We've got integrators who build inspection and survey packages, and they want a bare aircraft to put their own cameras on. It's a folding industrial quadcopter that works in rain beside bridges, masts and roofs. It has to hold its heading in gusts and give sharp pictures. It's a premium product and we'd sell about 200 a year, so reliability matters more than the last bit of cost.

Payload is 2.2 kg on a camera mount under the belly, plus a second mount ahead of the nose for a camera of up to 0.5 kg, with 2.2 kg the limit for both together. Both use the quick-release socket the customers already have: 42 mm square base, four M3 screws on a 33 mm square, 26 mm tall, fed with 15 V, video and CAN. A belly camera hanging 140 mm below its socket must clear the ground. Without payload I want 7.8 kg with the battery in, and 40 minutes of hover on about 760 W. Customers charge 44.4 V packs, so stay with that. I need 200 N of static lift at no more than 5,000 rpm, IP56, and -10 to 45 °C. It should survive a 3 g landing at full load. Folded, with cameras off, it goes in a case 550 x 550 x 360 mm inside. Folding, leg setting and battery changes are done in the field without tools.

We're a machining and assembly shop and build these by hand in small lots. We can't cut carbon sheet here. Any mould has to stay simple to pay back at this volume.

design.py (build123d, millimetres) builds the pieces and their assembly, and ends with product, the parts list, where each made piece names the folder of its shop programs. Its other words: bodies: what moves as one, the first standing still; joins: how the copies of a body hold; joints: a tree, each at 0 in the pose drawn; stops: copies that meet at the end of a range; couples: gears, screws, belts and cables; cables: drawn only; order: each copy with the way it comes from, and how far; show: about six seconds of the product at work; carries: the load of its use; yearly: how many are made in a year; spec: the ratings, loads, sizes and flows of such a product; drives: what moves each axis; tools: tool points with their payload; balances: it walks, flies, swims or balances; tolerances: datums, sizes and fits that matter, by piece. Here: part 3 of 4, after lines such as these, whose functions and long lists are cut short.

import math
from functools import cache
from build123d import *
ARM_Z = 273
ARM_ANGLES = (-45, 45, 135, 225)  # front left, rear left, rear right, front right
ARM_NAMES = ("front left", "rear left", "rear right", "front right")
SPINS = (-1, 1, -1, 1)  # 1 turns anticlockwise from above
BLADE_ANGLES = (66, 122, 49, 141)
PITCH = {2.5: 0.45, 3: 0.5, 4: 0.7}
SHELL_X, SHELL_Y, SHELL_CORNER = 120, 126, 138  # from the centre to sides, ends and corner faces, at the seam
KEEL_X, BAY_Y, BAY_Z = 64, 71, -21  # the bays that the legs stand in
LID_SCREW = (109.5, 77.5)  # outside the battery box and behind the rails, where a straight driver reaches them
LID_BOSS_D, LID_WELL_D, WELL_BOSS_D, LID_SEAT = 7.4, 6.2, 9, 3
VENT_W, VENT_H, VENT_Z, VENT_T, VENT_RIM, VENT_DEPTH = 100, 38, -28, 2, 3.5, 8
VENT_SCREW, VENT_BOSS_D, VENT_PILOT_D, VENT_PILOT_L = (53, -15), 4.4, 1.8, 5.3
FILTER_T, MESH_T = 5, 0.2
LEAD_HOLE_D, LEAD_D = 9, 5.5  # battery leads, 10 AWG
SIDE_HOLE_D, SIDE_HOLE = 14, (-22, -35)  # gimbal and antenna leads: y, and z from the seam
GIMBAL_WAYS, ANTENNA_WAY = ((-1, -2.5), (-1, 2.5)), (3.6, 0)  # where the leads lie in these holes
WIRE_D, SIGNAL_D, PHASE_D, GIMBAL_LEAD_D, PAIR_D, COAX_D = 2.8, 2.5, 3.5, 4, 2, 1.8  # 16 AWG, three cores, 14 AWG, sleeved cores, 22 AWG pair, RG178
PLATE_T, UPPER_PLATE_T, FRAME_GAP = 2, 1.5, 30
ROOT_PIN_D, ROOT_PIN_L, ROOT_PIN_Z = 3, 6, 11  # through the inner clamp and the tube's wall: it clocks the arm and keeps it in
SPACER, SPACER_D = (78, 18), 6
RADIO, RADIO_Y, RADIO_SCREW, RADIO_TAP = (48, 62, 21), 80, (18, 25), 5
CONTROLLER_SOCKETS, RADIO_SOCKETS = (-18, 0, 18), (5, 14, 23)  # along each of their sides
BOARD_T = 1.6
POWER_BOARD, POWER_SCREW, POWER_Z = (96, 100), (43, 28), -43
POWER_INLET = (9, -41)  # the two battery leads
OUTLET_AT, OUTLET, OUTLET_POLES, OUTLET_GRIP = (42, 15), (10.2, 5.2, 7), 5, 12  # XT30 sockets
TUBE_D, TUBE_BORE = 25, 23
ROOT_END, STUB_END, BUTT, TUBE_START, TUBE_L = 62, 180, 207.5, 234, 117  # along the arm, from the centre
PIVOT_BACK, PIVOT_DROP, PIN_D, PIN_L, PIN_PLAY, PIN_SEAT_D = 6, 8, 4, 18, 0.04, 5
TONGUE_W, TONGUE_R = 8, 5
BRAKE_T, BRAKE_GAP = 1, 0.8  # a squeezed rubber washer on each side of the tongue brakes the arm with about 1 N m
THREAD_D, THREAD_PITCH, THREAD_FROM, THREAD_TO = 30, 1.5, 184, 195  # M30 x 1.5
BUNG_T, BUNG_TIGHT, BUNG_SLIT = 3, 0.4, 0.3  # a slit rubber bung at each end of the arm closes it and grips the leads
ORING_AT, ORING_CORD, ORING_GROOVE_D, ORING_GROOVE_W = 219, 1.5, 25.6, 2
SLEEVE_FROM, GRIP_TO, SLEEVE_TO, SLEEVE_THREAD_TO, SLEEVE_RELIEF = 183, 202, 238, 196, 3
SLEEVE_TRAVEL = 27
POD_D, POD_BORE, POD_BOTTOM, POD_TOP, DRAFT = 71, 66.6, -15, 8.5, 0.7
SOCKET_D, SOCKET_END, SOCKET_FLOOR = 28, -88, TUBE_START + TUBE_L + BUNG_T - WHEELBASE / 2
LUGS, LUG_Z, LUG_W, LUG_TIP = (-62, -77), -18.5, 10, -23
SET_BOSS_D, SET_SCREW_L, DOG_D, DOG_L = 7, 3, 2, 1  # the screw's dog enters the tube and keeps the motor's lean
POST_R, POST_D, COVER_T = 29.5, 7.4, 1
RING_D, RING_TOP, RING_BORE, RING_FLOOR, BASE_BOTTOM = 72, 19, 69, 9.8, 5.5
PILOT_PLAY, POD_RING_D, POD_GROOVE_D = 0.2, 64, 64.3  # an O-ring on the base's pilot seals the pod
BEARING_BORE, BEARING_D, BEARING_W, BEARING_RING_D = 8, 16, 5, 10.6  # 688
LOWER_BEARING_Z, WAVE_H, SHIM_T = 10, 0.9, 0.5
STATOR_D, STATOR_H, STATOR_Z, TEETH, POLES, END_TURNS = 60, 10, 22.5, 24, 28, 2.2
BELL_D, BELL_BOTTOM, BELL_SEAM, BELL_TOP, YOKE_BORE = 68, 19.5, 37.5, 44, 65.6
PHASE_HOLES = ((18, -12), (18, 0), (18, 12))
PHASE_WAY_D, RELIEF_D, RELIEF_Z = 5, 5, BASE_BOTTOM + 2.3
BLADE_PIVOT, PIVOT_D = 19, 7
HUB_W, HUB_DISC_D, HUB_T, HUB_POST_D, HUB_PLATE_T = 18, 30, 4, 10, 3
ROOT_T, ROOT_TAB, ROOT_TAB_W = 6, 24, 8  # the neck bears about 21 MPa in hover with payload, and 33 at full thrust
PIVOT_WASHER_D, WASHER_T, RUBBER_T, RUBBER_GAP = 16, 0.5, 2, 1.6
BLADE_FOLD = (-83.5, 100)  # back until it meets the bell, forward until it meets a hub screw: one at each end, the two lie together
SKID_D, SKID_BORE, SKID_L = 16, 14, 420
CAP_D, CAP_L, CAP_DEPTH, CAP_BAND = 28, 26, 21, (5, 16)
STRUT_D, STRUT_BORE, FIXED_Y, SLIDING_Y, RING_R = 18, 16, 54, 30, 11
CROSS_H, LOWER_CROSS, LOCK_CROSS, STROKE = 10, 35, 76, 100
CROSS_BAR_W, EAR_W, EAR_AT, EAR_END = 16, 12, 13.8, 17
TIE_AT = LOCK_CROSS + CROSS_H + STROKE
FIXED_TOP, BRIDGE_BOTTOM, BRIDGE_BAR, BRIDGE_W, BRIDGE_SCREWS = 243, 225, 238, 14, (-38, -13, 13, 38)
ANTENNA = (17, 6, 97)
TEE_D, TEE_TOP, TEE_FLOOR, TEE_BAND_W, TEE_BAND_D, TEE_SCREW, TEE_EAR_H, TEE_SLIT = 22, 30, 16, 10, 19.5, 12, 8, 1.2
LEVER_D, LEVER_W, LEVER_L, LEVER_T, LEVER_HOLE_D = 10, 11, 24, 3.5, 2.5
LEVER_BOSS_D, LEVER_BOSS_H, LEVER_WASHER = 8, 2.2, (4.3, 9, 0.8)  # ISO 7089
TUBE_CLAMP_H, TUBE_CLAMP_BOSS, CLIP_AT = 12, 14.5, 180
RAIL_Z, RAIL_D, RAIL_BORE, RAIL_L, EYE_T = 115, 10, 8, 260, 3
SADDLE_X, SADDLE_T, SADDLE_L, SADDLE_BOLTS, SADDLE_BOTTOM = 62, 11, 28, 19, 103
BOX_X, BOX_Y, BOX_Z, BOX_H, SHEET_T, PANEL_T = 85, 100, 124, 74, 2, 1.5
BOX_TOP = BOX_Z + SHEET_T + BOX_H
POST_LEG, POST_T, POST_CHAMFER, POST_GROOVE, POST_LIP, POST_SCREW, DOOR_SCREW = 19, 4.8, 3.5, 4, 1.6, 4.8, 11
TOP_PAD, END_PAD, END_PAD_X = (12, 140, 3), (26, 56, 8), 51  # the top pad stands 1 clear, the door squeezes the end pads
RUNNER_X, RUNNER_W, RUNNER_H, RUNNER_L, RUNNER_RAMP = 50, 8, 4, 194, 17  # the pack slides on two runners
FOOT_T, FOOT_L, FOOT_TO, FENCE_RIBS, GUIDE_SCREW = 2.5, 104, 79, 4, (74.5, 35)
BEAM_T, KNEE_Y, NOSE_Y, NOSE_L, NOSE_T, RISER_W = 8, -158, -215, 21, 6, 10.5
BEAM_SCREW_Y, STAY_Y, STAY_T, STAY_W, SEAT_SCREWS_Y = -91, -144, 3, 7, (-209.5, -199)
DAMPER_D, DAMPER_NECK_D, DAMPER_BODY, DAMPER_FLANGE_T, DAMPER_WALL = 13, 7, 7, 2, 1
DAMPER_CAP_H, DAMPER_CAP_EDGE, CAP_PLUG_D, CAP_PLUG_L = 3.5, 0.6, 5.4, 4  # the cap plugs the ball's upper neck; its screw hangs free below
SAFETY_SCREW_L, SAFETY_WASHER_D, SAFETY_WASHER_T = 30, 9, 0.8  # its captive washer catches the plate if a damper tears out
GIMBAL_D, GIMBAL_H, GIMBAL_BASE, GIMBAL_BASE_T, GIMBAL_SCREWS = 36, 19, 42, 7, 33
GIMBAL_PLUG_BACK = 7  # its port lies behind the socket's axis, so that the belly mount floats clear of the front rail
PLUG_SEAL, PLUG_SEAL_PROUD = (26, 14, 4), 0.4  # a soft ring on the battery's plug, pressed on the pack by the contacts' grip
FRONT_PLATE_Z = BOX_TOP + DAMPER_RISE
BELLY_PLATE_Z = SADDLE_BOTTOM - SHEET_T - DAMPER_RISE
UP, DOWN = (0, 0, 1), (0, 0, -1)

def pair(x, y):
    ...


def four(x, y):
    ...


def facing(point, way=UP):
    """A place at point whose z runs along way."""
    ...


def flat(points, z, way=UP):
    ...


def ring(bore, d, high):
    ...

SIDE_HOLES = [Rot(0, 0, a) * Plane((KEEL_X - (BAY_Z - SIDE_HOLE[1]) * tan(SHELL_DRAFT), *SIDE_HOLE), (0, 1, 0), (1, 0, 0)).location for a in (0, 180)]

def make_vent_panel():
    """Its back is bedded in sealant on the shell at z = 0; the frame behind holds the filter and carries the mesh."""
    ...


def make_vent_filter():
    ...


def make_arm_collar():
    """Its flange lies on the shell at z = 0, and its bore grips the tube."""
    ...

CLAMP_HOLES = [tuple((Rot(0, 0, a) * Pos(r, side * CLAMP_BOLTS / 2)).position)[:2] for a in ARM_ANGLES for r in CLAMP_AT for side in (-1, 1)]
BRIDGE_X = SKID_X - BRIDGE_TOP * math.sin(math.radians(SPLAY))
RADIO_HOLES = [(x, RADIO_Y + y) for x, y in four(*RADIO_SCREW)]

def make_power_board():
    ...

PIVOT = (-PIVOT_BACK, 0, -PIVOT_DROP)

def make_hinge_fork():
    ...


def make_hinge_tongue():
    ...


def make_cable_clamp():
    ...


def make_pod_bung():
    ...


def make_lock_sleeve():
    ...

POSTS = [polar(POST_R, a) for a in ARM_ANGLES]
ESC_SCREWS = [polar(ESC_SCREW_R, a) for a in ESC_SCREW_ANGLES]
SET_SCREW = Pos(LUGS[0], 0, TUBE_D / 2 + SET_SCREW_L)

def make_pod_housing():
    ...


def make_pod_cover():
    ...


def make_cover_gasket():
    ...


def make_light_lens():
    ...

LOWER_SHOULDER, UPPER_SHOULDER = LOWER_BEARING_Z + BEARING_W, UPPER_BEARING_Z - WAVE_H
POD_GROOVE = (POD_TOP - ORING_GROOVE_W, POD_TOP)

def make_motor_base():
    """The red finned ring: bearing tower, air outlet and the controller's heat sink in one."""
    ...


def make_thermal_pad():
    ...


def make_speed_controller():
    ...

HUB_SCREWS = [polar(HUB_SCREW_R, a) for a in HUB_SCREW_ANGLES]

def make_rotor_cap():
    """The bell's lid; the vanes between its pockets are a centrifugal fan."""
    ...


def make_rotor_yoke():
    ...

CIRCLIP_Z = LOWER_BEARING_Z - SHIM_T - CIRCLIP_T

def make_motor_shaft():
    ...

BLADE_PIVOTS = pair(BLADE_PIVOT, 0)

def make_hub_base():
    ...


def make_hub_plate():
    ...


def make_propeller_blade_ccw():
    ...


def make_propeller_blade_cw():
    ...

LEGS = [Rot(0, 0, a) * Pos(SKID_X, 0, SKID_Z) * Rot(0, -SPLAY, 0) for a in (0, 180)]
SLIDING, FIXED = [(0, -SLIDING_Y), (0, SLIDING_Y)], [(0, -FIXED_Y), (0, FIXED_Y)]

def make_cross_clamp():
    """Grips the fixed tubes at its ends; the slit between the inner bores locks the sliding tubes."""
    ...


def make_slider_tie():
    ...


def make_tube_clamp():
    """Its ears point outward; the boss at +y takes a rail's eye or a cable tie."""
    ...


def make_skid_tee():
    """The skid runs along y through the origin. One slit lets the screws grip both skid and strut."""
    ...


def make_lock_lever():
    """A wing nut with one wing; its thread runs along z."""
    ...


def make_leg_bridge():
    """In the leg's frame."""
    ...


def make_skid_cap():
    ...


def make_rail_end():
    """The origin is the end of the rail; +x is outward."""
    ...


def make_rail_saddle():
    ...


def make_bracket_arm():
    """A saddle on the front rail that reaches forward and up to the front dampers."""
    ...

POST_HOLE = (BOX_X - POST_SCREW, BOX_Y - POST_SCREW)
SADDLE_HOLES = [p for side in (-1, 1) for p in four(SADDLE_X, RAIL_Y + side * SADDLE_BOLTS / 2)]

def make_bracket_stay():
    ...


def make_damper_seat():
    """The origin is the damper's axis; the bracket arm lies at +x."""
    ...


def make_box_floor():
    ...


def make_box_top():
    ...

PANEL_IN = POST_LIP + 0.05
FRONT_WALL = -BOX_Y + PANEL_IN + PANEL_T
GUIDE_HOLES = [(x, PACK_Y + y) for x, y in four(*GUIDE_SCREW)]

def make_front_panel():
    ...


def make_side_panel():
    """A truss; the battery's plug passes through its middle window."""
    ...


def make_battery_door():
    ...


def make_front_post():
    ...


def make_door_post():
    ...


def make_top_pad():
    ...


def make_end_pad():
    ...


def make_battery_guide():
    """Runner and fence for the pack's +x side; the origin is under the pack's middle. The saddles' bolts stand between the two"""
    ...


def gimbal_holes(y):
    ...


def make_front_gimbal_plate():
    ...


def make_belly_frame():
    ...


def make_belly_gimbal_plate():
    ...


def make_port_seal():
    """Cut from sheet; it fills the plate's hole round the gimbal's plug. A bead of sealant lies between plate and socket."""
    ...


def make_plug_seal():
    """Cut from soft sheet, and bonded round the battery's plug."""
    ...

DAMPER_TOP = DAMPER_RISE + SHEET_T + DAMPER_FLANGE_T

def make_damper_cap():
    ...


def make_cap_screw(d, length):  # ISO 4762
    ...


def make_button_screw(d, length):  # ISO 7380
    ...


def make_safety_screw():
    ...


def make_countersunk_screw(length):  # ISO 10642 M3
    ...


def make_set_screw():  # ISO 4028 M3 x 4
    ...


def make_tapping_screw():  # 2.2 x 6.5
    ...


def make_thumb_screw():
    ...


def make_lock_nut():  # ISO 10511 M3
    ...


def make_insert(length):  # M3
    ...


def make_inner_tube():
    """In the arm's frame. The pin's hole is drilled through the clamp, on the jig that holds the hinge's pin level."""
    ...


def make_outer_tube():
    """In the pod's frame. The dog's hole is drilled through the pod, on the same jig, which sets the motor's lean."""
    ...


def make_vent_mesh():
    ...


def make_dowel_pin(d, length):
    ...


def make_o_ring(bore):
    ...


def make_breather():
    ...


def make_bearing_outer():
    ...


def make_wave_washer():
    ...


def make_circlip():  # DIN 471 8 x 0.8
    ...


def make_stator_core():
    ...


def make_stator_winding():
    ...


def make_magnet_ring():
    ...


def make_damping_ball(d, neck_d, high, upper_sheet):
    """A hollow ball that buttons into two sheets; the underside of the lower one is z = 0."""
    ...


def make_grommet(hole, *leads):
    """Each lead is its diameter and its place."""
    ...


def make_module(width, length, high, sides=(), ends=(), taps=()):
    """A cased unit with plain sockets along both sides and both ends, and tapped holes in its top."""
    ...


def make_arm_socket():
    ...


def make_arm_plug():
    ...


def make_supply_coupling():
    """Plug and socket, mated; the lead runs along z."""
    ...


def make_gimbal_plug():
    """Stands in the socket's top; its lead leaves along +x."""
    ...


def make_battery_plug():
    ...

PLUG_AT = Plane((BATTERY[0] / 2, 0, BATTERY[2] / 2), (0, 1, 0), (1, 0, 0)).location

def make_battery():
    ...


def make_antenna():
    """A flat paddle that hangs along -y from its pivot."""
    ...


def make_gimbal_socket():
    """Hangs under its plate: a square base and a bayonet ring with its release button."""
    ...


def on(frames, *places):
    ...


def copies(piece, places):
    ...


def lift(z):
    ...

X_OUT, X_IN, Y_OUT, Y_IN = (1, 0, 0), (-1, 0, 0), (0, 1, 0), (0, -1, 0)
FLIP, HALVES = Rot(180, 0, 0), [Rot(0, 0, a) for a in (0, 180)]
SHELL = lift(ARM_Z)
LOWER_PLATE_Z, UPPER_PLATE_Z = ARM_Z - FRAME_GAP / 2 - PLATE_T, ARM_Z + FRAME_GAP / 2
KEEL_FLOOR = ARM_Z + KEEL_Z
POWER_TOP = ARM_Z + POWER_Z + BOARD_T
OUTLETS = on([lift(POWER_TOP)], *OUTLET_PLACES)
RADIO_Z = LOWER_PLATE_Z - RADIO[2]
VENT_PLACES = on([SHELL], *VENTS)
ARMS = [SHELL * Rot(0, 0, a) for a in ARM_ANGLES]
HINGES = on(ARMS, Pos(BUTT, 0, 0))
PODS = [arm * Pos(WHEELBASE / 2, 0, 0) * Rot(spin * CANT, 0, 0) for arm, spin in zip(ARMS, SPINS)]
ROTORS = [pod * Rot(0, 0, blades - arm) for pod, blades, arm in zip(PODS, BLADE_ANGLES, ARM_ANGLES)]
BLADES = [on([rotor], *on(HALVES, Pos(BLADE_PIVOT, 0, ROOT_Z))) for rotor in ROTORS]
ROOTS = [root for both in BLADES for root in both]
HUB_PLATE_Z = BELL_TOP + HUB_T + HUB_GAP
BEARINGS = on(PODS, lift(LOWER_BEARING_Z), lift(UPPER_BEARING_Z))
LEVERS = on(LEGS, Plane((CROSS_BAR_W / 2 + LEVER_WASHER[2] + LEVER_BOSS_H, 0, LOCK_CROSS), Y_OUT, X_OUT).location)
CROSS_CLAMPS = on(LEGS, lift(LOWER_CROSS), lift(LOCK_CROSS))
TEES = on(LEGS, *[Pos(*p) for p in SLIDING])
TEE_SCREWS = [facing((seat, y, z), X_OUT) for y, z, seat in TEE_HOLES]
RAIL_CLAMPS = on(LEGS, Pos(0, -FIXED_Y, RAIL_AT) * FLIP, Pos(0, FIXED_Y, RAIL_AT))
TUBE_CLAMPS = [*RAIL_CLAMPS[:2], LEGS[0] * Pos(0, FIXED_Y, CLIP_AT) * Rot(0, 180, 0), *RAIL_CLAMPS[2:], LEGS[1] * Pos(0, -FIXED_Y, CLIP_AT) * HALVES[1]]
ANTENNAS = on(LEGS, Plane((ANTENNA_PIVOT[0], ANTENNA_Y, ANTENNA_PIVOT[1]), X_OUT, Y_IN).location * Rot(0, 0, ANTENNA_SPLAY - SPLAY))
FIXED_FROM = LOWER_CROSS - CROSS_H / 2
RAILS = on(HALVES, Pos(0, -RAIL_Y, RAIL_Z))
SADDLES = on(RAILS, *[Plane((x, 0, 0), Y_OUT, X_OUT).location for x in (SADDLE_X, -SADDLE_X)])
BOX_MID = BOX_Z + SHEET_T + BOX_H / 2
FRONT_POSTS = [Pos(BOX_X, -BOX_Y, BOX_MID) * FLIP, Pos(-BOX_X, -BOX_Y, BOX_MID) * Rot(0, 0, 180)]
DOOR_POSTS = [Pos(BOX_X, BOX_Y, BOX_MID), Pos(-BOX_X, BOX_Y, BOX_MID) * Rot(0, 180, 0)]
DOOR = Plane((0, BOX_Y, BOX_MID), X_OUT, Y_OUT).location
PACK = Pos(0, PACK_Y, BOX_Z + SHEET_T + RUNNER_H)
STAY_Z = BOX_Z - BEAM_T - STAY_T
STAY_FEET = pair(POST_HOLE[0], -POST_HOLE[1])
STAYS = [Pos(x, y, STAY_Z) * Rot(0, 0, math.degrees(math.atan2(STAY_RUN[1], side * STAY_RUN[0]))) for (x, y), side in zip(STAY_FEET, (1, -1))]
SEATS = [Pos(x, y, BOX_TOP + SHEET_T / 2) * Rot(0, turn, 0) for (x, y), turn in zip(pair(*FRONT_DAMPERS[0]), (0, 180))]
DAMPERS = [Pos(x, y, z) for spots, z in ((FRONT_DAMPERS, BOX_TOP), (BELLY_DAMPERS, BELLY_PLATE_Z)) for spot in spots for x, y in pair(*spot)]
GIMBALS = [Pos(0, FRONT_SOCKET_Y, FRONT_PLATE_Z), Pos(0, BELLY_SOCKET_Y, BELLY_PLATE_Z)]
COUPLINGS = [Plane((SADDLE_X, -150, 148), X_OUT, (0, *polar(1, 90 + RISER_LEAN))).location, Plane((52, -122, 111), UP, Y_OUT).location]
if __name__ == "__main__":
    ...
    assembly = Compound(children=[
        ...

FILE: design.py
        *copies(make_button_screw(3, 8), flat(four(*LID_SCREW), ARM_Z - LID_SEAT, DOWN)),  # Lid screw
        *copies(make_button_screw(3, 12), flat(four(*SPACER), ARM_Z + BAY_Z, DOWN)),  # Belly screw
        *copies(make_vent_panel(), VENT_PLACES),  # Vent panel
        *copies(make_vent_filter(), on(VENT_PLACES, lift(-1 - FILTER_T))),  # Vent filter
        *copies(make_vent_mesh(), on(VENT_PLACES, lift(-VENT_DEPTH))),  # Vent mesh
        *copies(make_tapping_screw(), on(VENT_PLACES, *flat(pair(*VENT_SCREW), VENT_T))),  # Vent screw
        lift(ARM_Z + POWER_Z) * make_power_board(),  # Power board-1
        *copies(make_button_screw(3, 6), flat(four(*POWER_SCREW), POWER_TOP)),  # Board screw
        *copies(make_arm_socket(), OUTLETS),  # Arm socket
        *copies(make_arm_plug(), on(OUTLETS, lift(OUTLET[2]))),  # Arm plug
        Pos(0, RADIO_Y, RADIO_Z) * make_module(*RADIO, RADIO_SOCKETS, taps=four(*RADIO_SCREW)),  # Radio-1

        *copies(make_button_screw(3, 6), flat(RADIO_HOLES, LOWER_PLATE_Z + PLATE_T)),  # Radio screw
        *copies(make_grommet(LEAD_HOLE_D, (LEAD_D, (0, 0))), flat(pair(*POWER_INLET), KEEL_FLOOR, DOWN)),  # Lead grommet
        SHELL * SIDE_HOLES[0] * make_grommet(SIDE_HOLE_D, (COAX_D, ANTENNA_WAY), *[(GIMBAL_LEAD_D, p) for p in GIMBAL_WAYS]),  # Left grommet-1
        SHELL * SIDE_HOLES[1] * make_grommet(SIDE_HOLE_D, (COAX_D, ANTENNA_WAY)),  # Right grommet-1

        *copies(make_arm_collar(), on(ARMS, facing((SHELL_CORNER, 0, 0), X_OUT))),  # Arm collar
        *copies(make_inner_tube(), ARMS),  # Inner arm tube
        *copies(make_outer_tube(), PODS),  # Outer arm tube
        *copies(make_hinge_fork(), HINGES),  # Hinge fork
        *copies(make_hinge_tongue(), HINGES),  # Hinge tongue
        *copies(make_dowel_pin(PIN_D, PIN_L), on(HINGES, Pos(PIVOT) * facing((0, -PIN_L / 2, 0), Y_OUT))),  # Hinge pin
        *copies(ring(PIN_D + 0.1, 2 * TONGUE_R, BRAKE_T), on(HINGES, *[Pos(PIVOT) * facing((0, s * (TONGUE_W + BRAKE_GAP - BRAKE_T) / 2, 0), (0, s, 0)) for s in (1, -1)])),  # Hinge washer
        *copies(make_o_ring(TUBE_D), on(ARMS, facing((ORING_AT, 0, 0), X_OUT))),  # Sleeve O-ring
        *copies(make_cable_clamp(), on(ARMS, Plane((ROOT_END, 0, 0), Y_OUT, X_OUT).location)),  # Cable clamp
        *copies(make_lock_sleeve(), HINGES),  # Lock sleeve

        *copies(make_pod_housing(), PODS),  # Pod housing
        *copies(make_light_lens(), PODS),  # Light lens
        *copies(make_pod_cover(), on(PODS, lift(POD_BOTTOM - COVER_T))),  # Pod cover
        *copies(make_cover_gasket(), on(PODS, lift(POD_BOTTOM))),  # Cover gasket
        *copies(make_breather(), on(PODS, lift(POD_BOTTOM))),  # Pod breather
        *copies(make_pod_bung(), on(PODS, Plane((SOCKET_FLOOR - BUNG_T, 0, 0), Y_OUT, X_OUT).location)),  # Pod bung
        *copies(make_button_screw(3, 30), on(PODS, *flat(POSTS, POD_BOTTOM - COVER_T, DOWN))),  # Pod screw
        *copies(make_cap_screw(3, 16), on(PODS, *[facing((x, -LUG_W / 2, LUG_Z), Y_IN) for x in LUGS])),  # Socket screw
        *copies(make_lock_nut(), on(PODS, *[facing((x, LUG_W / 2, LUG_Z), Y_OUT) for x in LUGS])),  # Socket nut
        *copies(make_insert(SET_SCREW_L), on(PODS, SET_SCREW)),  # Socket insert
        *copies(make_set_screw(), on(PODS, SET_SCREW)),  # Socket set screw
        *copies(make_motor_base(), PODS),  # Motor base
        *copies(make_o_ring(POD_RING_D), on(PODS, lift(sum(POD_GROOVE) / 2))),  # Pod O-ring
        *copies(ring(PHASE_D, PHASE_WAY_D + 0.4, 3), on(PODS, *flat(PHASE_HOLES, RING_FLOOR, DOWN))),  # Phase lead seal
        *copies(make_thermal_pad(), on(PODS, lift(BASE_BOTTOM))),  # Thermal pad
        *copies(make_speed_controller(), on(PODS, lift(BASE_BOTTOM) * FLIP)),  # Speed controller
        *copies(make_button_screw(2.5, 5), on(PODS, *flat(ESC_SCREWS, BASE_BOTTOM - BOARD_T, DOWN))),  # Controller screw
        *copies(make_stator_core(), on(PODS, lift(STATOR_Z))),  # Stator core
        *copies(make_stator_winding(), on(PODS, lift(STATOR_Z))),  # Stator winding
        *copies(make_bearing_outer(), BEARINGS),  # Bearing outer ring
        *copies(ring(BEARING_BORE, BEARING_RING_D, BEARING_W), BEARINGS),  # Bearing inner ring
        *copies(make_wave_washer(), on(PODS, lift(UPPER_SHOULDER))),  # Wave washer
        *copies(make_rotor_cap(), ROTORS),  # Rotor cap
        *copies(make_rotor_yoke(), on(ROTORS, lift(BELL_BOTTOM))),  # Rotor yoke
        *copies(make_magnet_ring(), on(ROTORS, lift(STATOR_Z - 0.5))),  # Rotor magnets
        *copies(make_motor_shaft(), ROTORS),  # Motor shaft
        *copies(ring(BEARING_BORE + 0.1, BEARING_RING_D, SHIM_T), on(ROTORS, lift(LOWER_BEARING_Z - SHIM_T))),  # Shaft shim
        *copies(make_circlip(), on(ROTORS, lift(CIRCLIP_Z))),  # Shaft circlip
        *copies(make_hub_base(), on(ROTORS, lift(BELL_TOP))),  # Hub base
        *copies(make_cap_screw(3, 12), on(ROTORS, *flat(HUB_SCREWS, BELL_TOP + HUB_T))),  # Hub screw, thread lock
        *copies(make_hub_plate(), on(ROTORS, lift(HUB_PLATE_Z))),  # Hub plate
        *copies(make_countersunk_screw(12), on(ROTORS, *flat(BLADE_PIVOTS, HUB_PLATE_Z + HUB_PLATE_T))),  # Pivot screw, thread lock
        *copies(ring(PIVOT_D + 0.2, PIVOT_WASHER_D, WASHER_T), on(ROOTS, lift(-ROOT_T / 2 - WASHER_T), lift(ROOT_T / 2))),  # PTFE washer
        *copies(ring(PIVOT_D + 0.2, PIVOT_WASHER_D, RUBBER_T), on(ROOTS, lift(ROOT_T / 2 + WASHER_T))),  # Rubber friction washer
        *copies(make_propeller_blade_cw(), BLADES[0] + BLADES[2]),  # Propeller blade CW
        *copies(make_propeller_blade_ccw(), BLADES[1] + BLADES[3]),  # Propeller blade CCW

        *copies(make_leg_bridge(), LEGS),  # Leg bridge
        *copies(make_button_screw(4, 10), flat([p for side in (1, -1) for y in BRIDGE_SCREWS for p in [(side * BRIDGE_X, y)]], LOWER_PLATE_Z + PLATE_T)),  # Bridge screw, thread lock
        *copies(ring(STRUT_BORE, STRUT_D, FIXED_TOP - FIXED_FROM), on(LEGS, *flat(FIXED, FIXED_FROM))),  # Fixed leg tube
        *copies(ring(STRUT_BORE, STRUT_D, TIE_AT + CROSS_H / 2 - TEE_FLOOR), on(LEGS, *flat(SLIDING, TEE_FLOOR))),  # Sliding leg tube
        *copies(make_cross_clamp(), CROSS_CLAMPS),  # Cross clamp
        *copies(make_button_screw(3, 12), on(CROSS_CLAMPS, *[facing((EAR_W / 2, s * (FIXED_Y + EAR_AT), 0), X_OUT) for s in (-1, 1)])),  # Cross clamp screw
        *copies(make_button_screw(4, 30), on(LEGS, facing((-CROSS_BAR_W / 2, 0, LOCK_CROSS), X_IN))),  # Lock screw, thread lock
        *copies(ring(*LEVER_WASHER), on(LEVERS, lift(-LEVER_BOSS_H - LEVER_WASHER[2]))),  # Lever washer
        *copies(make_lock_lever(), LEVERS),  # Lock lever
        *copies(make_slider_tie(), on(LEGS, lift(TIE_AT))),  # Slider tie
        *copies(make_button_screw(3, 12), on(LEGS, facing((EAR_W / 2, 0, TIE_AT), X_OUT))),  # Tie screw
        *copies(make_skid_tee(), TEES),  # Skid tee
        *copies(make_button_screw(3, 20), on(TEES, TEE_SCREWS[0])),  # Tee screw
        *copies(make_button_screw(3, 10), on(TEES, TEE_SCREWS[1])),  # Tee ear screw
        *copies(ring(SKID_BORE, SKID_D, SKID_L), on(LEGS, facing((0, -SKID_L / 2, 0), Y_OUT))),  # Skid tube
        *copies(make_skid_cap(), on(LEGS, *[facing((0, s * (SKID_L / 2 - CAP_DEPTH), 0), (0, s, 0)) for s in (-1, 1)])),  # Skid cap
        *copies(make_tube_clamp(), TUBE_CLAMPS),  # Tube clamp
        *copies(make_button_screw(3, 12), on(TUBE_CLAMPS, facing((EAR_AT, EAR_W / 2, 0), Y_OUT))),  # Tube clamp screw
        *copies(make_antenna(), ANTENNAS),  # Antenna
        *copies(make_button_screw(3, 10), on(ANTENNAS, lift(ANTENNA[1]))),  # Antenna screw

        *copies(ring(RAIL_BORE, RAIL_D, RAIL_L), on(RAILS, facing((-RAIL_L / 2, 0, 0), X_OUT))),  # Cross rail
        *copies(make_rail_end(), on(RAILS, *on(HALVES, Pos(RAIL_L / 2, 0, 0)))),  # Rail end
        *copies(make_cap_screw(3, 8), on(RAIL_CLAMPS, facing((0, TUBE_CLAMP_BOSS + EYE_T, 0), Y_OUT))),  # Rail screw
        *copies(make_bracket_arm(), SADDLES[:2]),  # Bracket arm
        *copies(make_rail_saddle(), SADDLES[2:]),  # Rail saddle
        *copies(make_button_screw(3, 30), flat(SADDLE_HOLES, BOX_Z + SHEET_T)),  # Saddle bolt
        *copies(make_lock_nut(), flat(SADDLE_HOLES, SADDLE_BOTTOM - SHEET_T, DOWN)),  # Saddle nut
        lift(BOX_Z) * make_box_floor(),  # Box floor-1
        lift(BOX_TOP) * make_box_top(),  # Box top-1
        Plane((0, FRONT_WALL, BOX_MID), X_OUT, Y_IN).location * make_front_panel(),  # Front panel-1
        *copies(make_side_panel(), on(HALVES, Plane((BOX_X - PANEL_IN - PANEL_T, 0, BOX_MID), Y_OUT, X_OUT).location)),  # Side panel
        *copies(make_front_post(), FRONT_POSTS),  # Front post
        *copies(make_door_post(), DOOR_POSTS),  # Door post
        *copies(make_button_screw(3, 8), flat(four(*POST_HOLE), BOX_TOP + SHEET_T) + flat(pair(*POST_HOLE), BOX_Z, DOWN) + flat(pair(SADDLE_X, BEAM_SCREW_Y), BOX_Z + SHEET_T)),  # Box screw
        DOOR * make_battery_door(),  # Battery door-1
        *copies(make_thumb_screw(), on([DOOR], *flat(pair(BOX_X - DOOR_SCREW, 0), PANEL_T))),  # Door screw
        *copies(make_battery_guide(), on([PACK * lift(-RUNNER_H)], *HALVES)),  # Battery guide
        *copies(make_button_screw(3, 10), flat(GUIDE_HOLES, BOX_Z + SHEET_T + FOOT_T)),  # Guide screw
        *copies(make_lock_nut(), flat(GUIDE_HOLES, BOX_Z, DOWN)),  # Guide nut
        lift(BOX_TOP - TOP_PAD[2]) * make_top_pad(),  # Top pad-1
        *copies(make_end_pad(), on([Plane((0, FRONT_WALL, BOX_MID), X_OUT, Y_OUT).location, DOOR * lift(-END_PAD[2])], *flat(pair(END_PAD_X, 0), 0))),  # End pad
        PACK * make_battery(),  # Battery-1
        PACK * PLUG_AT * make_battery_plug(),  # Battery plug-1
        PACK * PLUG_AT * lift(-PLUG_SEAL_PROUD) * make_plug_seal(),  # Plug seal-1
        *copies(make_bracket_stay(), STAYS),  # Bracket stay
        *copies(ring(3.2, SPACER_D, BEAM_T), flat(STAY_FEET, STAY_Z + STAY_T)),  # Stay spacer
        *copies(make_button_screw(3, 20), flat(STAY_FEET, STAY_Z, DOWN)),  # Stay bolt
        *copies(make_button_screw(3, 10), flat(pair(SADDLE_X, STAY_Y), STAY_Z, DOWN)),  # Stay screw
        *copies(make_damper_seat(), SEATS),  # Damper seat
        *copies(make_button_screw(3, 6), flat([p for y in SEAT_SCREWS_Y for p in pair(SADDLE_X, y)], BOX_TOP + SHEET_T)),  # Seat screw
        lift(FRONT_PLATE_Z) * make_front_gimbal_plate(),  # Front gimbal plate-1
        lift(SADDLE_BOTTOM - SHEET_T) * make_belly_frame(),  # Belly frame-1
        lift(BELLY_PLATE_Z) * make_belly_gimbal_plate(),  # Belly gimbal plate-1
        *copies(make_damping_ball(DAMPER_D, DAMPER_NECK_D, DAMPER_BODY, SHEET_T), DAMPERS),  # Gimbal damper
        *copies(make_damper_cap(), on(DAMPERS, lift(DAMPER_TOP))),  # Damper cap
        *copies(make_safety_screw(), on(DAMPERS, lift(DAMPER_TOP + DAMPER_CAP_H - SAFETY_SCREW_L) * FLIP)),  # Safety screw, thread lock
        *copies(make_gimbal_socket(), GIMBALS),  # Gimbal socket
        *copies(make_button_screw(3, 8), on(GIMBALS, *flat(gimbal_holes(0), SHEET_T))),  # Gimbal screw
        *copies(make_gimbal_plug(), on(GIMBALS, Pos(0, GIMBAL_PLUG_BACK))),  # Gimbal plug
        *copies(make_port_seal(), on(GIMBALS, Pos(0, GIMBAL_PLUG_BACK))),  # Port seal
        *copies(make_supply_coupling(), COUPLINGS),  # Supply coupling
    ])


# ================================================================ product
BLACK_STEEL = "#29292b zinc flake steel"


def made(material, finish, **more):
    return {"material": material, "finish": finish, **more}


def bought(name, finish=BLACK_STEEL, **more):
    return {"bought": name, "finish": finish, **more}


def carbon_tube(bore, d, length):
    grams = math.pi / 4 * (d * d - bore * bore) * length * 1.55e-3
    return bought(f"carbon fibre tube {d} x {bore}, cut to {length:g}", "#2b2b2d plastic", material="carbon fibre", grams=round(grams, 1))


def sealing_screw(length, finish=BLACK_STEEL):
    return bought(f"button head sealing screw M3 x {length}, with O-ring under the head and nylon patch", finish, material="steel", grams=round(0.2 + 0.045 * length, 2),
                  threads=[thread(True, 3, (0, 0, 0), (0, 0, -length))])


def thread(male, d, start, end, pitch=None):
    return {"male": male, "d": d, "pitch": pitch or PITCH[d], "from": list(start), "to": list(end)}


ALU, HARD_ALU, SHEET_ALU, LAMINATE, NYLON = "aluminium 6061-T6", "aluminium 7075-T6", "aluminium 5052-H32", "phenolic laminate", "PA6-GF30"
BLACK, RED, CARBON, SHELL_GREY = "#222224 anodised aluminium", "#b5121f anodised aluminium", "#2e2e30 plastic", "#47494b plastic"
MOTOR = "frameless outrunner motor 6010, 130 KV, 24 slots, 28 poles, 44.4 V 800 W"
MADE = {
    "Lower plate": made(ALU, BLACK), "Upper plate": made(HARD_ALU, BLACK), "Root clamp": made(ALU, BLACK), "Electronics tray": made(SHEET_ALU, BLACK),
    "Upper shell": made("ASA", SHELL_GREY), "Lower shell": made("ASA", SHELL_GREY), "Vent panel": made("PA12", "black plastic"), "Vent filter": made("foam", "black foam"),
    "End gasket": made("foam", "black foam"), "Side gasket": made("foam", "black foam"), "Leg gasket": made("foam", "black foam"), "Arm collar": made("rubber EPDM", "black rubber"),
    "Power board": made("FR4", "green"), "Speed controller": made("FR4", "green"), "Thermal pad": made("silicone", "grey rubber"),
    "Hinge fork": made(HARD_ALU, BLACK, threads=[thread(True, THREAD_D, (THREAD_FROM - BUTT, 0, 0), (THREAD_TO - BUTT, 0, 0), THREAD_PITCH)]),
    "Hinge tongue": made(HARD_ALU, BLACK), "Cable clamp": made("rubber EPDM", "black rubber"),
    "Lock sleeve": made(ALU, BLACK, threads=[thread(False, THREAD_D, (SLEEVE_FROM - BUTT, 0, 0), (SLEEVE_THREAD_TO - BUTT, 0, 0), THREAD_PITCH)]),
    "Pod housing": made(NYLON, "black plastic"), "Light lens": made("PC", "#e8e8e8 plastic"), "Pod cover": made(SHEET_ALU, BLACK), "Motor base": made(ALU, RED),
    "Rotor cap": made(ALU, BLACK), "Rotor yoke": made("mild steel S235", "black paint"), "Motor shaft": made("stainless steel 303", "stainless steel"),
    "Hub base": made(HARD_ALU, BLACK), "Hub plate": made(HARD_ALU, BLACK),
    "Propeller blade CW": made(NYLON, "#38393b plastic"), "Propeller blade CCW": made(NYLON, "#38393b plastic"),
    "Leg bridge": made(ALU, BLACK), "Cross clamp": made(HARD_ALU, BLACK), "Slider tie": made(ALU, BLACK), "Skid tee": made(ALU, BLACK), "Tube clamp": made(ALU, BLACK),
    "Lock lever": made(ALU, RED), "Skid cap": made("rubber EPDM", "black rubber"), "Rail end": made(HARD_ALU, BLACK), "Rail saddle": made(ALU, BLACK), "Bracket arm": made(ALU, BLACK),
    "Bracket stay": made(ALU, BLACK), "Damper seat": made(ALU, BLACK), "Front post": made("aluminium 6063-T6", BLACK), "Door post": made("aluminium 6063-T6", BLACK),
    "Front panel": made(HARD_ALU, BLACK), "Battery door": made(HARD_ALU, BLACK),
    **{name: made(LAMINATE, CARBON) for name in ("Box floor", "Box top", "Side panel", "Front gimbal plate", "Belly frame", "Belly gimbal plate")},
    **{name: made("foam", "black foam") for name in ("Top pad", "End pad", "Cover gasket")},
    "Battery guide": made("PA12", "black plastic"), "Pod bung": made("rubber EPDM", "black rubber"), "Damper cap": made(ALU, BLACK),
    "Plug seal": made("rubber EPDM", "black rubber"), "Port seal": made("rubber EPDM", "black rubber"),
}
# Screws into metal take medium thread lock; those at the shells and the gimbal sockets have a nylon patch instead
SCREWS = {
    "ISO7380 M2.5x5": ["Controller screw"],
    "ISO7380 M3x6": ["Radio screw", "Board screw", "Seat screw"],
    "ISO7380 M3x8": ["Spacer screw", "Box screw", "Gimbal screw"],
    "ISO7380 M3x10": ["Tee ear screw", "Antenna screw", "Stay screw", "Guide screw"],
    "ISO7380 M3x12": ["Cross clamp screw", "Tie screw", "Tube clamp screw"],
    "ISO7380 M3x20": ["Tee screw", "Stay bolt"],
    "ISO7380 M3x30": ["Saddle bolt"],
    "ISO7380 M3x35": ["Root bolt"],
    "ISO7380 M4x10": ["Bridge screw, thread lock"], "ISO7380 M4x30": ["Lock screw, thread lock"],
    "ISO4762 M3x8": ["Rail screw"], "ISO4762 M3x12": ["Hub screw, thread lock"], "ISO4762 M3x16": ["Socket screw"],
    "ISO10642 M3x12": ["Pivot screw, thread lock"], "TAPPING 2.2x6.5": ["Vent screw"], "ISO10511 M3": ["Socket nut", "Saddle nut", "Guide nut"],
    "ISO7089 M4": ["Lever washer"],
}
BRIGHT = ("Tee screw", "Rail screw", "Hub screw, thread lock", "Socket screw", "Socket nut", "Vent screw", "Pivot screw, thread lock")
BOUGHT = {
    **{name: bought(size, "stainless steel" if name in BRIGHT else BLACK_STEEL) for size, names in SCREWS.items() for name in names},
    "Clinch nut": bought("CLINCH M3", "stainless steel"), "Insert": bought("INSERT M3x5", "brass"), "Socket insert": bought("INSERT M3x3", "brass"),
    "Socket set screw": bought("dog point set screw ISO 4028 M3 x 4, with nylon patch", material="steel", grams=0.13, threads=[thread(True, 3, (0, 0, 0), (0, 0, -SET_SCREW_L))]),
    "Hinge pin": bought("hardened dowel pin ISO 8734 4 m6 x 18", "stainless steel", material="stainless steel 420, hardened", grams=1.8),
    "Root pin": bought(f"ISO2338 {ROOT_PIN_D}x{ROOT_PIN_L}", "stainless steel"),
    "Sleeve O-ring": bought(f"ORING {TUBE_D}x{ORING_CORD}", "black rubber"), "Pod O-ring": bought(f"ORING {POD_RING_D}x{ORING_CORD}", "black rubber"),
    "Phase lead seal": bought("single wire seal for a 3.5 mm lead in a 5 mm hole", "grey rubber", material="silicone", grams=0.05),
    "Pod breather": bought("self-adhesive vent membrane 10 x 0.2", "white plastic", material="PTFE on polyester", grams=0.02, flexible=True),
    "Bearing outer ring": bought("BEARING 688", "steel"), "Bearing inner ring": bought("BEARING 688", "steel"),  # 688-2RS C3, with rubber seals and the greater clearance
    "Wave washer": bought("wave spring washer for a 16 mm bearing, 15.6 x 12.8 x 0.2, free height 1.5, 20 N at 0.9", "bright steel", material="spring steel", grams=0.1, flexible=True),
    "Shaft circlip": bought("shaft circlip DIN 471 8 x 0.8, groove 7.6 x 0.9", material="spring steel", grams=0.24, flexible=True),
    "Lid screw": sealing_screw(8), "Belly screw": sealing_screw(12), "Pod screw": sealing_screw(30, "bright zinc steel"),
    "Safety screw, thread lock": bought("socket head screw M3 x 30 with captive washer 9 x 0.8", material="steel", grams=2.2,
                                        threads=[thread(True, 3, (0, 0, -SAFETY_WASHER_T - 1), (0, 0, -SAFETY_SCREW_L))]),
    "Vent mesh": bought("water-repellent vent mesh 93 x 31, with adhesive rim", "black plastic", material="PTFE on polyester", grams=0.4, flexible=True),
    "Shaft shim": bought("shim ring 8 x 10.6 x 0.5", "steel", material="steel", grams=0.15),
    "Hinge washer": bought("rubber washer 4.1 x 10 x 1, 70 Shore A", "black rubber", material="rubber EPDM", grams=0.08),
    "PTFE washer": bought("PTFE washer 7.2 x 16 x 0.5", "white plastic", material="PTFE", grams=0.18),
    "Rubber friction washer": bought("rubber washer 7.2 x 16 x 2", "black rubber", material="rubber EPDM", grams=0.37),
    "Frame spacer": bought("aluminium round spacer M3 x 30, threaded, outside 6", "plain aluminium", material="aluminium", grams=1.8, threads=[thread(False, 3, (0, 0, 0), (0, 0, FRAME_GAP))]),
    "Stay spacer": bought("aluminium round spacer M3 x 8, plain, outside 6", BLACK, material="aluminium", grams=0.44),
    "Door screw": bought("knurled thumb screw M3 x 8, with collar and nylon patch, head 12 x 7.5", material="stainless steel 303", grams=3.6, threads=[thread(True, 3, (0, 0, 0), (0, 0, -8))]),
    "Tray damper": bought("hollow damping ball 10 x 7 for 5 mm holes, 0.5 N/mm", "black rubber", material="silicone", grams=0.5),
    "Gimbal damper": bought("hollow damping ball 13 x 7 for 7 mm holes, 4 N/mm", "black rubber", material="silicone", grams=0.9),
    "Lead grommet": bought("rubber grommet for a 9 mm hole, 9 x 5.5", "black rubber", material="rubber", grams=0.5, flexible=True),
    "Left grommet": bought("split rubber grommet for a 14 mm hole, for three leads of 4, 4 and 1.8", "black rubber", material="rubber", grams=1.1, flexible=True),
    "Right grommet": bought("split rubber grommet for a 14 mm hole, for one lead of 1.8", "black rubber", material="rubber", grams=1.2, flexible=True),
    "Inner arm tube": carbon_tube(TUBE_BORE, TUBE_D, STUB_END - ROOT_END),
    "Outer arm tube": carbon_tube(TUBE_BORE, TUBE_D, TUBE_L),  # bought plain, and drilled for the dog at assembly
    "Fixed leg tube": carbon_tube(STRUT_BORE, STRUT_D, FIXED_TOP - FIXED_FROM), "Sliding leg tube": carbon_tube(STRUT_BORE, STRUT_D, TIE_AT + CROSS_H / 2 - TEE_FLOOR),
    "Skid tube": carbon_tube(SKID_BORE, SKID_D, SKID_L), "Cross rail": carbon_tube(RAIL_BORE, RAIL_D, RAIL_L),
    "Stator core": bought(MOTOR, "steel", material="laminated silicon steel", grams=88), "Stator winding": bought(MOTOR, "copper", material="copper", grams=42),
    "Rotor magnets": bought(MOTOR, "nickel", material="neodymium magnets", grams=28),
    "Battery": bought("lithium polymer battery 12S 44.4 V 12 Ah in a hard case, with protection board, thermistor and XT90 socket", "#55575a plastic", material="lithium polymer cells in a plastic case", grams=3600),
    "Battery plug": bought("XT90-S anti-spark plug, 2 poles, 90 A, with potted solder cups", "#e0a020 plastic", material="PA6", grams=8),
    "Arm socket": bought("XT30 board socket, 2 poles, 30 A", "#e0a020 plastic", material="PA6", grams=1), "Arm plug": bought("XT30 plug with sheath, 2 poles, 30 A", "#e0a020 plastic", material="PA6", grams=1.5),
    "Supply coupling": bought("XT30 plug and socket, 2 poles, 30 A, with potted ends, under silicone tube 8 x 10 cut to 14", "#e0a020 plastic", material="PA6", grams=2.5),
    "Gimbal plug": bought("angled keyed plug for video and CAN, 6 poles, moulded on its lead", "black plastic", material="PA6", grams=2),
    "Flight controller": bought("flight controller with IMU, barometer, CAN and micro USB, 5 V 3 W", "dark grey plastic", material="ABS", grams=46),
    "Inertial unit": bought("second IMU module, CAN, 5 V 0.5 W", "dark grey plastic", material="ABS", grams=25),
    "Satellite receiver": bought("GNSS receiver with compass, CAN, 5 V 0.5 W", "white plastic", material="ABS", grams=37),
    "Radio": bought("control and video radio 2.4 GHz, 15 V 8 W, cooled through its base, with two gimbal ports for video and CAN", "dark grey plastic", material="aluminium", grams=70,
                    threads=[thread(False, 3, (x, y, RADIO[2]), (x, y, RADIO[2] - RADIO_TAP)) for x, y in four(*RADIO_SCREW)]),
    "Antenna": bought("paddle antenna 2.4 GHz with coaxial lead", "black plastic", material="ASA", grams=11),
    "Gimbal socket": bought("gimbal quick-release socket, 15 V, video and CAN", "black plastic", material="PC", grams=32,
                            threads=[thread(False, 3, (x, y, 0), (x, y, -GIMBAL_BASE_T)) for x, y in gimbal_holes(0)]),
}
PIECES = {**{name: {"folder": name.lower().replace(" ", "_"), **entry} for name, entry in MADE.items()}, **BOUGHT}

ARM_UNITS, LEG_UNITS, LEG_NAMES = range(len(ARMS)), range(len(LEGS)), ("left", "right")


def own(name, unit=0, count=1):
    """The copies of a piece that belong to one arm, leg or rail."""
    return [f"{name}-{unit * count + k + 1}" for k in range(count)]


def one(name, unit=0):
    return own(name, unit)[0]


def every(name, count):
    return own(name, 0, count)


def owned(unit, counts):
    return [copy for name, count in counts.items() for copy in own(name, unit, count)]


def point(frame, *p):
    return [round(v, 3) for v in (frame * Pos(*p)).position]


def way(frame, v):
    return [round(c, 6) for c in (frame * Pos(v)).position - frame.position]


def blades_of(u):
    return own("Propeller blade CCW" if SPINS[u] > 0 else "Propeller blade CW", u // 2, 2)


# ---------------------------------------------------------------- bodies and joints
ON_ARM = {"Hinge tongue": 1, "Pod bung": 1, "Outer arm tube": 1, "Sleeve O-ring": 1, "Pod housing": 1, "Light lens": 1, "Pod cover": 1, "Pod screw": 4, "Socket screw": 2, "Socket nut": 2,
          "Socket insert": 1, "Socket set screw": 1, "Motor base": 1, "Thermal pad": 1, "Speed controller": 1, "Controller screw": 3, "Stator core": 1, "Stator winding": 1, "Bearing outer ring": 2,
          "Wave washer": 1, "Pod O-ring": 1, "Phase lead seal": 3, "Cover gasket": 1, "Pod breather": 1}
ON_ROTOR = {"Rotor cap": 1, "Rotor yoke": 1, "Rotor magnets": 1, "Motor shaft": 1, "Shaft shim": 1, "Shaft circlip": 1, "Bearing inner ring": 2, "Hub base": 1, "Hub screw, thread lock": 4,
            "Hub plate": 1, "Pivot screw, thread lock": 2, "PTFE washer": 4, "Rubber friction washer": 2}

ON_SLIDER = {"Sliding leg tube": 2, "Slider tie": 1, "Tie screw": 1, "Skid tee": 2, "Tee screw": 2, "Tee ear screw": 2, "Skid tube": 1, "Skid cap": 2}
UNSCREWED, FOLDED, LOOSENED = SLEEVE_TRAVEL / THREAD_PITCH * 360, 90, 180
ACROSS = [(arm - blades) % 180 - 90 for arm, blades in zip(ARM_ANGLES, BLADE_ANGLES)]  # turns each hub square to its arm

BODIES, JOINTS, STOPS, COUPLES, DRIVES = {"frame": ["Lower plate-1"]}, [], [], [], []
for u, name in enumerate(ARM_NAMES):
    arm, sleeve, rotor = f"{name} arm", f"{name} sleeve", f"{name} rotor"
    BODIES |= {arm: owned(u, ON_ARM), sleeve: own("Lock sleeve", u), rotor: owned(u, ON_ROTOR)}
    JOINTS += [
        {"name": arm, "type": "hinge", "on": "frame", "moves": arm, "at": point(HINGES[u], *PIVOT), "axis": way(ARMS[u], Y_OUT), "range": [0, FOLDED],
         "after": {f"{sleeve}.turn": UNSCREWED, rotor: ACROSS[u]}, "holds_by": [own("Hinge washer", u, 2)[0], one("Hinge tongue", u)]},
        {"name": sleeve, "type": "turn-slide", "on": arm, "moves": sleeve, "at": point(HINGES[u], 0, 0, 0), "axis": way(ARMS[u], X_OUT),
         "range": {"slide": [0, SLEEVE_TRAVEL], "turn": [0, UNSCREWED]}, "holds_by": [one("Sleeve O-ring", u), one("Lock sleeve", u)]},
        {"name": rotor, "type": "hinge", "on": arm, "moves": rotor, "at": point(PODS[u], 0, 0, BELL_TOP), "axis": way(PODS[u], UP)},
    ]
    STOPS += [{"joint": arm, "at": at, "between": [one("Hinge tongue", u), one("Hinge fork", u)]} for at in (0, FOLDED)]
    COUPLES += [{"follows": f"{sleeve}.slide", "drive": f"{sleeve}.turn", "ratio": THREAD_PITCH / 360, "between": [one("Hinge fork", u), one("Lock sleeve", u)]}]
    # 0.8 N m is 11 A and about 33 W of loss, which the fan's air and the finned base carry off; hover with payload asks 0.69 N m
    DRIVES += [{"joint": rotor, "by": [one("Stator core", u), one("Rotor magnets", u)], "rated": 0.8, "peak": 1.3, "speed": 30000}]
    for k, (copy, root) in enumerate(zip(blades_of(u), BLADES[u])):
        BODIES[f"{name} blade {k + 1}"] = [copy]
        JOINTS += [{"name": f"{name} blade {k + 1}", "type": "hinge", "on": rotor, "moves": f"{name} blade {k + 1}", "at": point(root, 0, 0, 0), "axis": way(root, UP),
                    "range": sorted(SPINS[u] * end for end in BLADE_FOLD), "holds_by": [own("PTFE washer", u, 4)[2 * k + 1], copy]}]
for u, name in enumerate(LEG_NAMES):
    leg, lever, (lower, lock) = f"{name} leg", f"{name} lever", own("Cross clamp", u, 2)
    BODIES |= {leg: owned(u, ON_SLIDER), lever: own("Lock lever", u)}
    JOINTS += [
        {"name": leg, "type": "slide", "on": "frame", "moves": leg, "at": point(LEGS[u], 0, 0, LOCK_CROSS), "axis": way(LEGS[u], DOWN), "range": [0, STROKE], "after": {lever: LOOSENED},
         "lifted": True, "holds_by": [lock, own("Sliding leg tube", u, 2)[0]]},
        {"name": lever, "type": "screw", "on": "frame", "moves": lever, "at": point(LEVERS[u], 0, 0, 0), "axis": way(LEVERS[u], UP), "pitch": PITCH[4],
         "range": [0, round((LEVER_W + LEVER_BOSS_H) / PITCH[4] * 360)], "comes_out": True},
    ]
    STOPS += [{"joint": leg, "at": 0, "between": [own("Skid tee", u, 2)[0], lower]}, {"joint": leg, "at": STROKE, "between": [one("Slider tie", u), lock]}]


# ---------------------------------------------------------------- joins
def join(how, pieces, *others):
    return [[a, b, how] for a in pieces for b in others]


DAMPED = [("Damper seat-1", "Front gimbal plate-1"), ("Damper seat-2", "Front gimbal plate-1"), *2 * [("Box top-1", "Front gimbal plate-1")], *4 * [("Belly gimbal plate-1", "Belly frame-1")]]
SIDE_GROMMETS = ["Left grommet-1", "Right grommet-1"]
RAIL_SADDLES = (every("Bracket arm", 2), every("Rail saddle", 2))
JOINS = [
    *join("press", every("Clinch nut", len(CLAMP_HOLES)), "Lower plate-1"),
    # The inserts here and in the pods are knurled and set hot
    *join("press", own("Insert", 0, 4), "Upper shell-1"), *join("press", own("Insert", 1, 4), "Lower shell-1"),
    # The avionics sit on double-sided foam tape, and gaskets and pads are self-adhesive
    *join("glue", ["Flight controller-1", "Inertial unit-1", "Satellite receiver-1"], "Electronics tray-1"),
    *join("snap", every("Tray damper", 4), "Lower plate-1", "Electronics tray-1"),
    *join("glue", [*every("End gasket", 2), *every("Side gasket", 2), *every("Leg gasket", 2), *every("Vent panel", 2)], "Lower shell-1"),
    *join("snap", every("Lead grommet", 2) + SIDE_GROMMETS, "Lower shell-1"),
    *join("solder", every("Arm socket", 4), "Power board-1"),
    ["Top pad-1", "Box top-1", "glue"], *join("glue", own("End pad", 0, 2), "Front panel-1"), *join("glue", own("End pad", 1, 2), "Battery door-1"),
    ["Battery plug-1", "Battery-1", "press"],  # this plug, the arms' and the gimbals' are held by their sprung contacts and pull off by hand
    ["Plug seal-1", "Battery plug-1", "glue"],
]
for u in ARM_UNITS:
    JOINS += join("clamp", own("Root clamp", u, 2), one("Inner arm tube", u)) + join("press", own("Root pin", u), own("Root clamp", u, 2)[0])
    JOINS += join("press", own("Phase lead seal", u, 3), one("Motor base", u))
    JOINS += [[one(a, u), one(b, u), how] for a, b, how in (
        ("Inner arm tube", "Hinge fork", "glue"), ("Outer arm tube", "Hinge tongue", "glue"), ("Hinge pin", "Hinge fork", "press"), ("Arm collar", "Inner arm tube", "press"),
        ("Cable clamp", "Inner arm tube", "press"), ("Pod bung", "Pod housing", "press"), ("Cover gasket", "Pod cover", "glue"), ("Pod breather", "Pod cover", "glue"),
        ("Socket insert", "Pod housing", "press"), ("Pod housing", "Outer arm tube", "clamp"), ("Light lens", "Pod housing", "glue"), ("Stator core", "Motor base", "glue"), ("Motor shaft", "Rotor cap", "press"),
        ("Rotor yoke", "Rotor cap", "glue"), ("Rotor magnets", "Rotor yoke", "glue"), ("Thermal pad", "Motor base", "glue"), ("Arm plug", "Arm socket", "press"))]
    JOINS += [[bearing, one("Motor base", u), how] for bearing, how in zip(own("Bearing outer ring", u, 2), ("press", "glue"))]
    JOINS += join("glue", own("Bearing inner ring", u, 2), one("Motor shaft", u))
for u in LEG_UNITS:
    fixed, sliding, clamps = own("Fixed leg tube", u, 2), own("Sliding leg tube", u, 2), own("Tube clamp", u, 3)
    JOINS += join("glue", fixed, one("Leg bridge", u)) + join("clamp", own("Cross clamp", u, 2), *fixed) + join("clamp", own("Slider tie", u), *sliding)
    JOINS += [[clamp, tube, "clamp"] for clamp, tube in zip(clamps, [*fixed, fixed[1 - u]])] + [[tee, tube, "clamp"] for tee, tube in zip(own("Skid tee", u, 2), sliding)]
    JOINS += join("clamp", own("Skid tee", u, 2), one("Skid tube", u)) + join("press", own("Skid cap", u, 2), one("Skid tube", u))
    JOINS += join("glue", own("Rail end", u, 2), one("Cross rail", u)) + join("clamp", RAIL_SADDLES[u], one("Cross rail", u))
    JOINS += [[one(name, u), one("Vent panel", u), how] for name, how in (("Vent filter", "press"), ("Vent mesh", "glue"))]
    JOINS += join("press", own("Gimbal plug", u), one("Gimbal socket", u)) + join("press", own("Port seal", u), one("Gimbal plug", u))
for k, plates in enumerate(DAMPED):
    JOINS += join("snap", own("Gimbal damper", k), *plates) + join("press", own("Damper cap", k), one("Gimbal damper", k))
    JOINS += join("glue", own("Damper cap", k), one("Safety screw, thread lock", k))  # the screw isn't drawn tight, so its thread is bonded


# ---------------------------------------------------------------- order of assembly
HERE = Location()


def put(pieces, side=None, travel=0, frame=HERE):
    return {"put": pieces, **({"from": way(frame, side), "travel": travel} if side else {})}


def group(name, *steps):
    return {"group": name, "steps": list(steps)}


def arm_steps(u):
    """Rotor, motor and pod are built on the bench, then the arm."""
    pod, arm = PODS[u], ARMS[u]
    (lower, upper), washers = zip(own("Bearing outer ring", u, 2), own("Bearing inner ring", u, 2)), own("Hinge washer", u, 2)
    return [
        group(f"rotor {u + 1}", put(own("Rotor cap", u)), put(own("Motor shaft", u), UP, 45, pod), put(own("Rotor yoke", u), DOWN, 35, pod), put(own("Rotor magnets", u), DOWN, 30, pod)),
        group(f"motor {u + 1}", put(own("Motor base", u)), put(list(lower), DOWN, 12, pod), put(own("Wave washer", u), UP, 10, pod), put(list(upper), UP, 10, pod),
              put(own("Phase lead seal", u, 3), UP, 25, pod), put(own("Pod O-ring", u), DOWN, 8, pod),
              put(own("Stator core", u) + own("Stator winding", u), UP, 18, pod), put([f"@rotor {u + 1}"], UP, 35, pod), put(own("Shaft shim", u), DOWN, 8, pod),
              put(own("Shaft circlip", u), DOWN, 8, pod), put(own("Thermal pad", u), DOWN, 8, pod), put(own("Speed controller", u), DOWN, 10, pod),
              put(own("Controller screw", u, 3), DOWN, 10, pod)),
        group(f"cover {u + 1}", put(own("Pod cover", u)), put(own("Cover gasket", u) + own("Pod breather", u), UP, 8, pod)),
        group(f"pod {u + 1}", put(own("Pod housing", u)), put(own("Socket insert", u), UP, 8, pod), put(own("Light lens", u), X_OUT, 15, pod), put([f"@motor {u + 1}"], UP, 25, pod),
              put([f"@cover {u + 1}"], DOWN, 10, pod), put(own("Pod screw", u, 4), DOWN, 35, pod), put(own("Pod bung", u), X_IN, 45, pod)),
        group(f"arm {u + 1}", put(own("Hinge fork", u)), put(own("Hinge tongue", u), X_OUT, 20, arm), put(washers, DOWN, 15, arm), put(own("Hinge pin", u), Y_OUT, 28, arm),
              put(own("Sleeve O-ring", u), X_OUT, 45, arm), put(own("Inner arm tube", u), X_IN, 30, arm), put(own("Outer arm tube", u), X_OUT, 30, arm),
              put(own("Lock sleeve", u), X_OUT, 175, arm), put(own("Arm collar", u), X_IN, 90, arm),
              *[put([clamp], X_IN, 70, arm) for clamp in reversed(own("Root clamp", u, 2))], put(own("Root pin", u), UP, 10, arm), put([f"@pod {u + 1}"], X_OUT, 45, arm),
              put(own("Socket screw", u, 2), Y_IN, 25, pod), put(own("Socket nut", u, 2), Y_OUT, 15, pod), put(own("Socket set screw", u), UP, 8, pod), put(own("Cable clamp", u), X_IN, 10, arm)),
    ]


def propeller_steps(u):
    """The blades are paired by their moment about the pivot, to 5 g mm, and each rotor is then balanced on its motor with a dab of epoxy in the hub plate's windows."""
    pod, washers = PODS[u], own("PTFE washer", u, 4)
    layers = (own("Hub base", u), own("Hub screw, thread lock", u, 4), washers[::2], blades_of(u), washers[1::2], own("Rubber friction washer", u, 2), own("Hub plate", u), own("Pivot screw, thread lock", u, 2))
    return [put(layer, UP, 30, pod) for layer in layers]


def leg_steps(u):
    """Built from the skid upward."""
    leg, clamps, ends = LEGS[u], own("Tube clamp", u, 3), (Y_IN, Y_OUT)
    return group(
        f"leg {u + 1}", put(own("Skid tube", u)), *[put([tee], side, 200, leg) for tee, side in zip(own("Skid tee", u, 2), ends)],
        *[put([cap], side, 25, leg) for cap, side in zip(own("Skid cap", u, 2), ends)], put(own("Sliding leg tube", u, 2), UP, 20, leg),
        put(own("Tee screw", u, 2) + own("Tee ear screw", u, 2), X_OUT, 25, leg), *[put([clamp], UP, 170, leg) for clamp in own("Cross clamp", u, 2)],
        put(own("Slider tie", u), UP, 15, leg), put(own("Tie screw", u), X_OUT, 20, leg), put(own("Fixed leg tube", u, 2), UP, 170, leg), put(own("Cross clamp screw", u, 4), X_OUT, 20, leg),
        put(clamps[:2], UP, 150, leg), put(clamps[2:], UP, 70, leg),
        *[put([screw], Y_OUT, 20, frame) for screw, frame in zip(own("Tube clamp screw", u, 3), TUBE_CLAMPS[3 * u:])],
        put(own("Leg bridge", u), UP, 25, leg), put(own("Lock screw, thread lock", u), X_IN, 30, leg), put(own("Lever washer", u), X_OUT, 15, leg), put(own("Lock lever", u), X_OUT, 15, leg),
        put(own("Antenna", u), Y_IN, 8, leg), put(own("Antenna screw", u), Y_IN, 11, leg))


def rail_steps(u):
    sides = (X_OUT, X_IN)
    return group(f"rail {u + 1}", put(own("Cross rail", u)), *[put([saddle], side, 80, RAILS[u]) for saddle, side in zip(RAIL_SADDLES[u], sides)],
                 *[put([end], side, 20, RAILS[u]) for end, side in zip(own("Rail end", u, 2), sides)])


def mount_steps(u, plate):
    return group(f"gimbal mount {u + 1}", put([plate]), put(own("Gimbal socket", u), DOWN, 10), put(own("Gimbal screw", u, 4), UP, 10), put([f"@gimbal plug {u + 1}"], UP, 10),
                 put(own("Gimbal damper", u, 4), (DOWN, UP)[u], 20))


def safety_steps(u):
    return [put(own("Damper cap", u, 4), UP, 10), put(own("Safety screw, thread lock", u, 4), DOWN, 35)]


ORDER = [
    *[step for u in ARM_UNITS for step in arm_steps(u)],
    group("top", put(["Upper plate-1"]), put(every("Frame spacer", 4), DOWN, 10), put(every("Spacer screw", 4), UP, 12)),
    *[group(f"vent {u + 1}", put(own("Vent panel", u)), *[put(own(name, u), DOWN, 10, VENT_PLACES[u]) for name in ("Vent filter", "Vent mesh")]) for u in LEG_UNITS],
    group("power", put(["Power board-1"]), put(every("Arm socket", 4), UP, 10)),
    group("belly", put(["Lower shell-1"]), put(own("Insert", 1, 4), UP, 50), put(every("Lead grommet", 2), DOWN, 10),
          *[step for u in LEG_UNITS for step in (put([f"@vent {u + 1}"], UP, 15, VENT_PLACES[u]), put(own("Vent screw", u, 2), UP, 10, VENT_PLACES[u]))],
          put(["@power"], UP, 50), put(every("Board screw", 4), UP, 50),
          put(every("End gasket", 2) + every("Side gasket", 2), UP, 10), put(every("Leg gasket", 2), UP, 25)),
    group("tray", put(["Electronics tray-1"]), put(["Flight controller-1", "Inertial unit-1", "Satellite receiver-1"], UP, 15), put(every("Tray damper", 4), DOWN, 15)),
    group("lid", put(["Upper shell-1"]), put(own("Insert", 0, 4), DOWN, 10)),
    *[steps(u) for steps in (leg_steps, rail_steps) for u in LEG_UNITS],
    *[group(f"gimbal plug {u + 1}", put(own("Gimbal plug", u)), put(own("Port seal", u), DOWN, 10)) for u in LEG_UNITS],
    group("battery plug", put(["Battery plug-1"]), put(["Plug seal-1"], X_IN, 15)),
    mount_steps(0, "Front gimbal plate-1"), mount_steps(1, "Belly gimbal plate-1"),
    group("belly mount", put(["Belly frame-1"]), put(["@gimbal mount 2"], DOWN, 12), *safety_steps(1)),
    group("box top", put(["Box top-1"]), put(["Top pad-1"], DOWN, 10)),
    group("front panel", put(["Front panel-1"]), put(own("End pad", 0, 2), Y_OUT, 15)),
    group("door", put(["Battery door-1"]), put(own("End pad", 1, 2), Y_IN, 15)),
    group("undercarriage", put(["Box floor-1"]), put(["@rail 1"], DOWN, 100), put(["@rail 2"], DOWN, 30), put(["@belly mount"], DOWN, 30),
          put(every("Saddle bolt", 8) + own("Box screw", 3, 2), UP, 35), put(every("Saddle nut", 8), DOWN, 12), put(every("Battery guide", 2), UP, 20),
          put(every("Guide screw", 4), UP, 35), put(every("Guide nut", 4), DOWN, 12),
          put(every("Front post", 2) + every("Door post", 2), UP, 20), put(own("Box screw", 2, 2), DOWN, 12), put(every("Side panel", 2), UP, 80), put(["@front panel"], UP, 80),
          put(["@box top"], UP, 15), put(every("Box screw", 4), UP, 12), put(every("Damper seat", 2), UP, 10), put(every("Seat screw", 4), UP, 10),
          put(["@gimbal mount 1"], UP, 35), *safety_steps(0),
          *[put([f"@leg {u + 1}"], X_OUT, 80, HALVES[u]) for u in LEG_UNITS],
          *[put([screw], Y_OUT, 12, frame) for screw, frame in zip(every("Rail screw", 4), RAIL_CLAMPS)]),
    put(["Lower plate-1"]), put(every("Clinch nut", len(CLAMP_HOLES)), DOWN, 8), put(["Radio-1"], DOWN, 15), put(every("Radio screw", 4), UP, 10), put(["@tray"], UP, 20),
    *[put([f"@arm {u + 1}"], UP, 60) for u in ARM_UNITS], put(["@top"], UP, 40), put(every("Root bolt", len(CLAMP_HOLES)), UP, 40),
    put(["@belly"], DOWN, 60), put(every("Belly screw", 4), DOWN, 40), put(["@undercarriage"], DOWN, 80), put(every("Bridge screw, thread lock", 8), UP, 40),
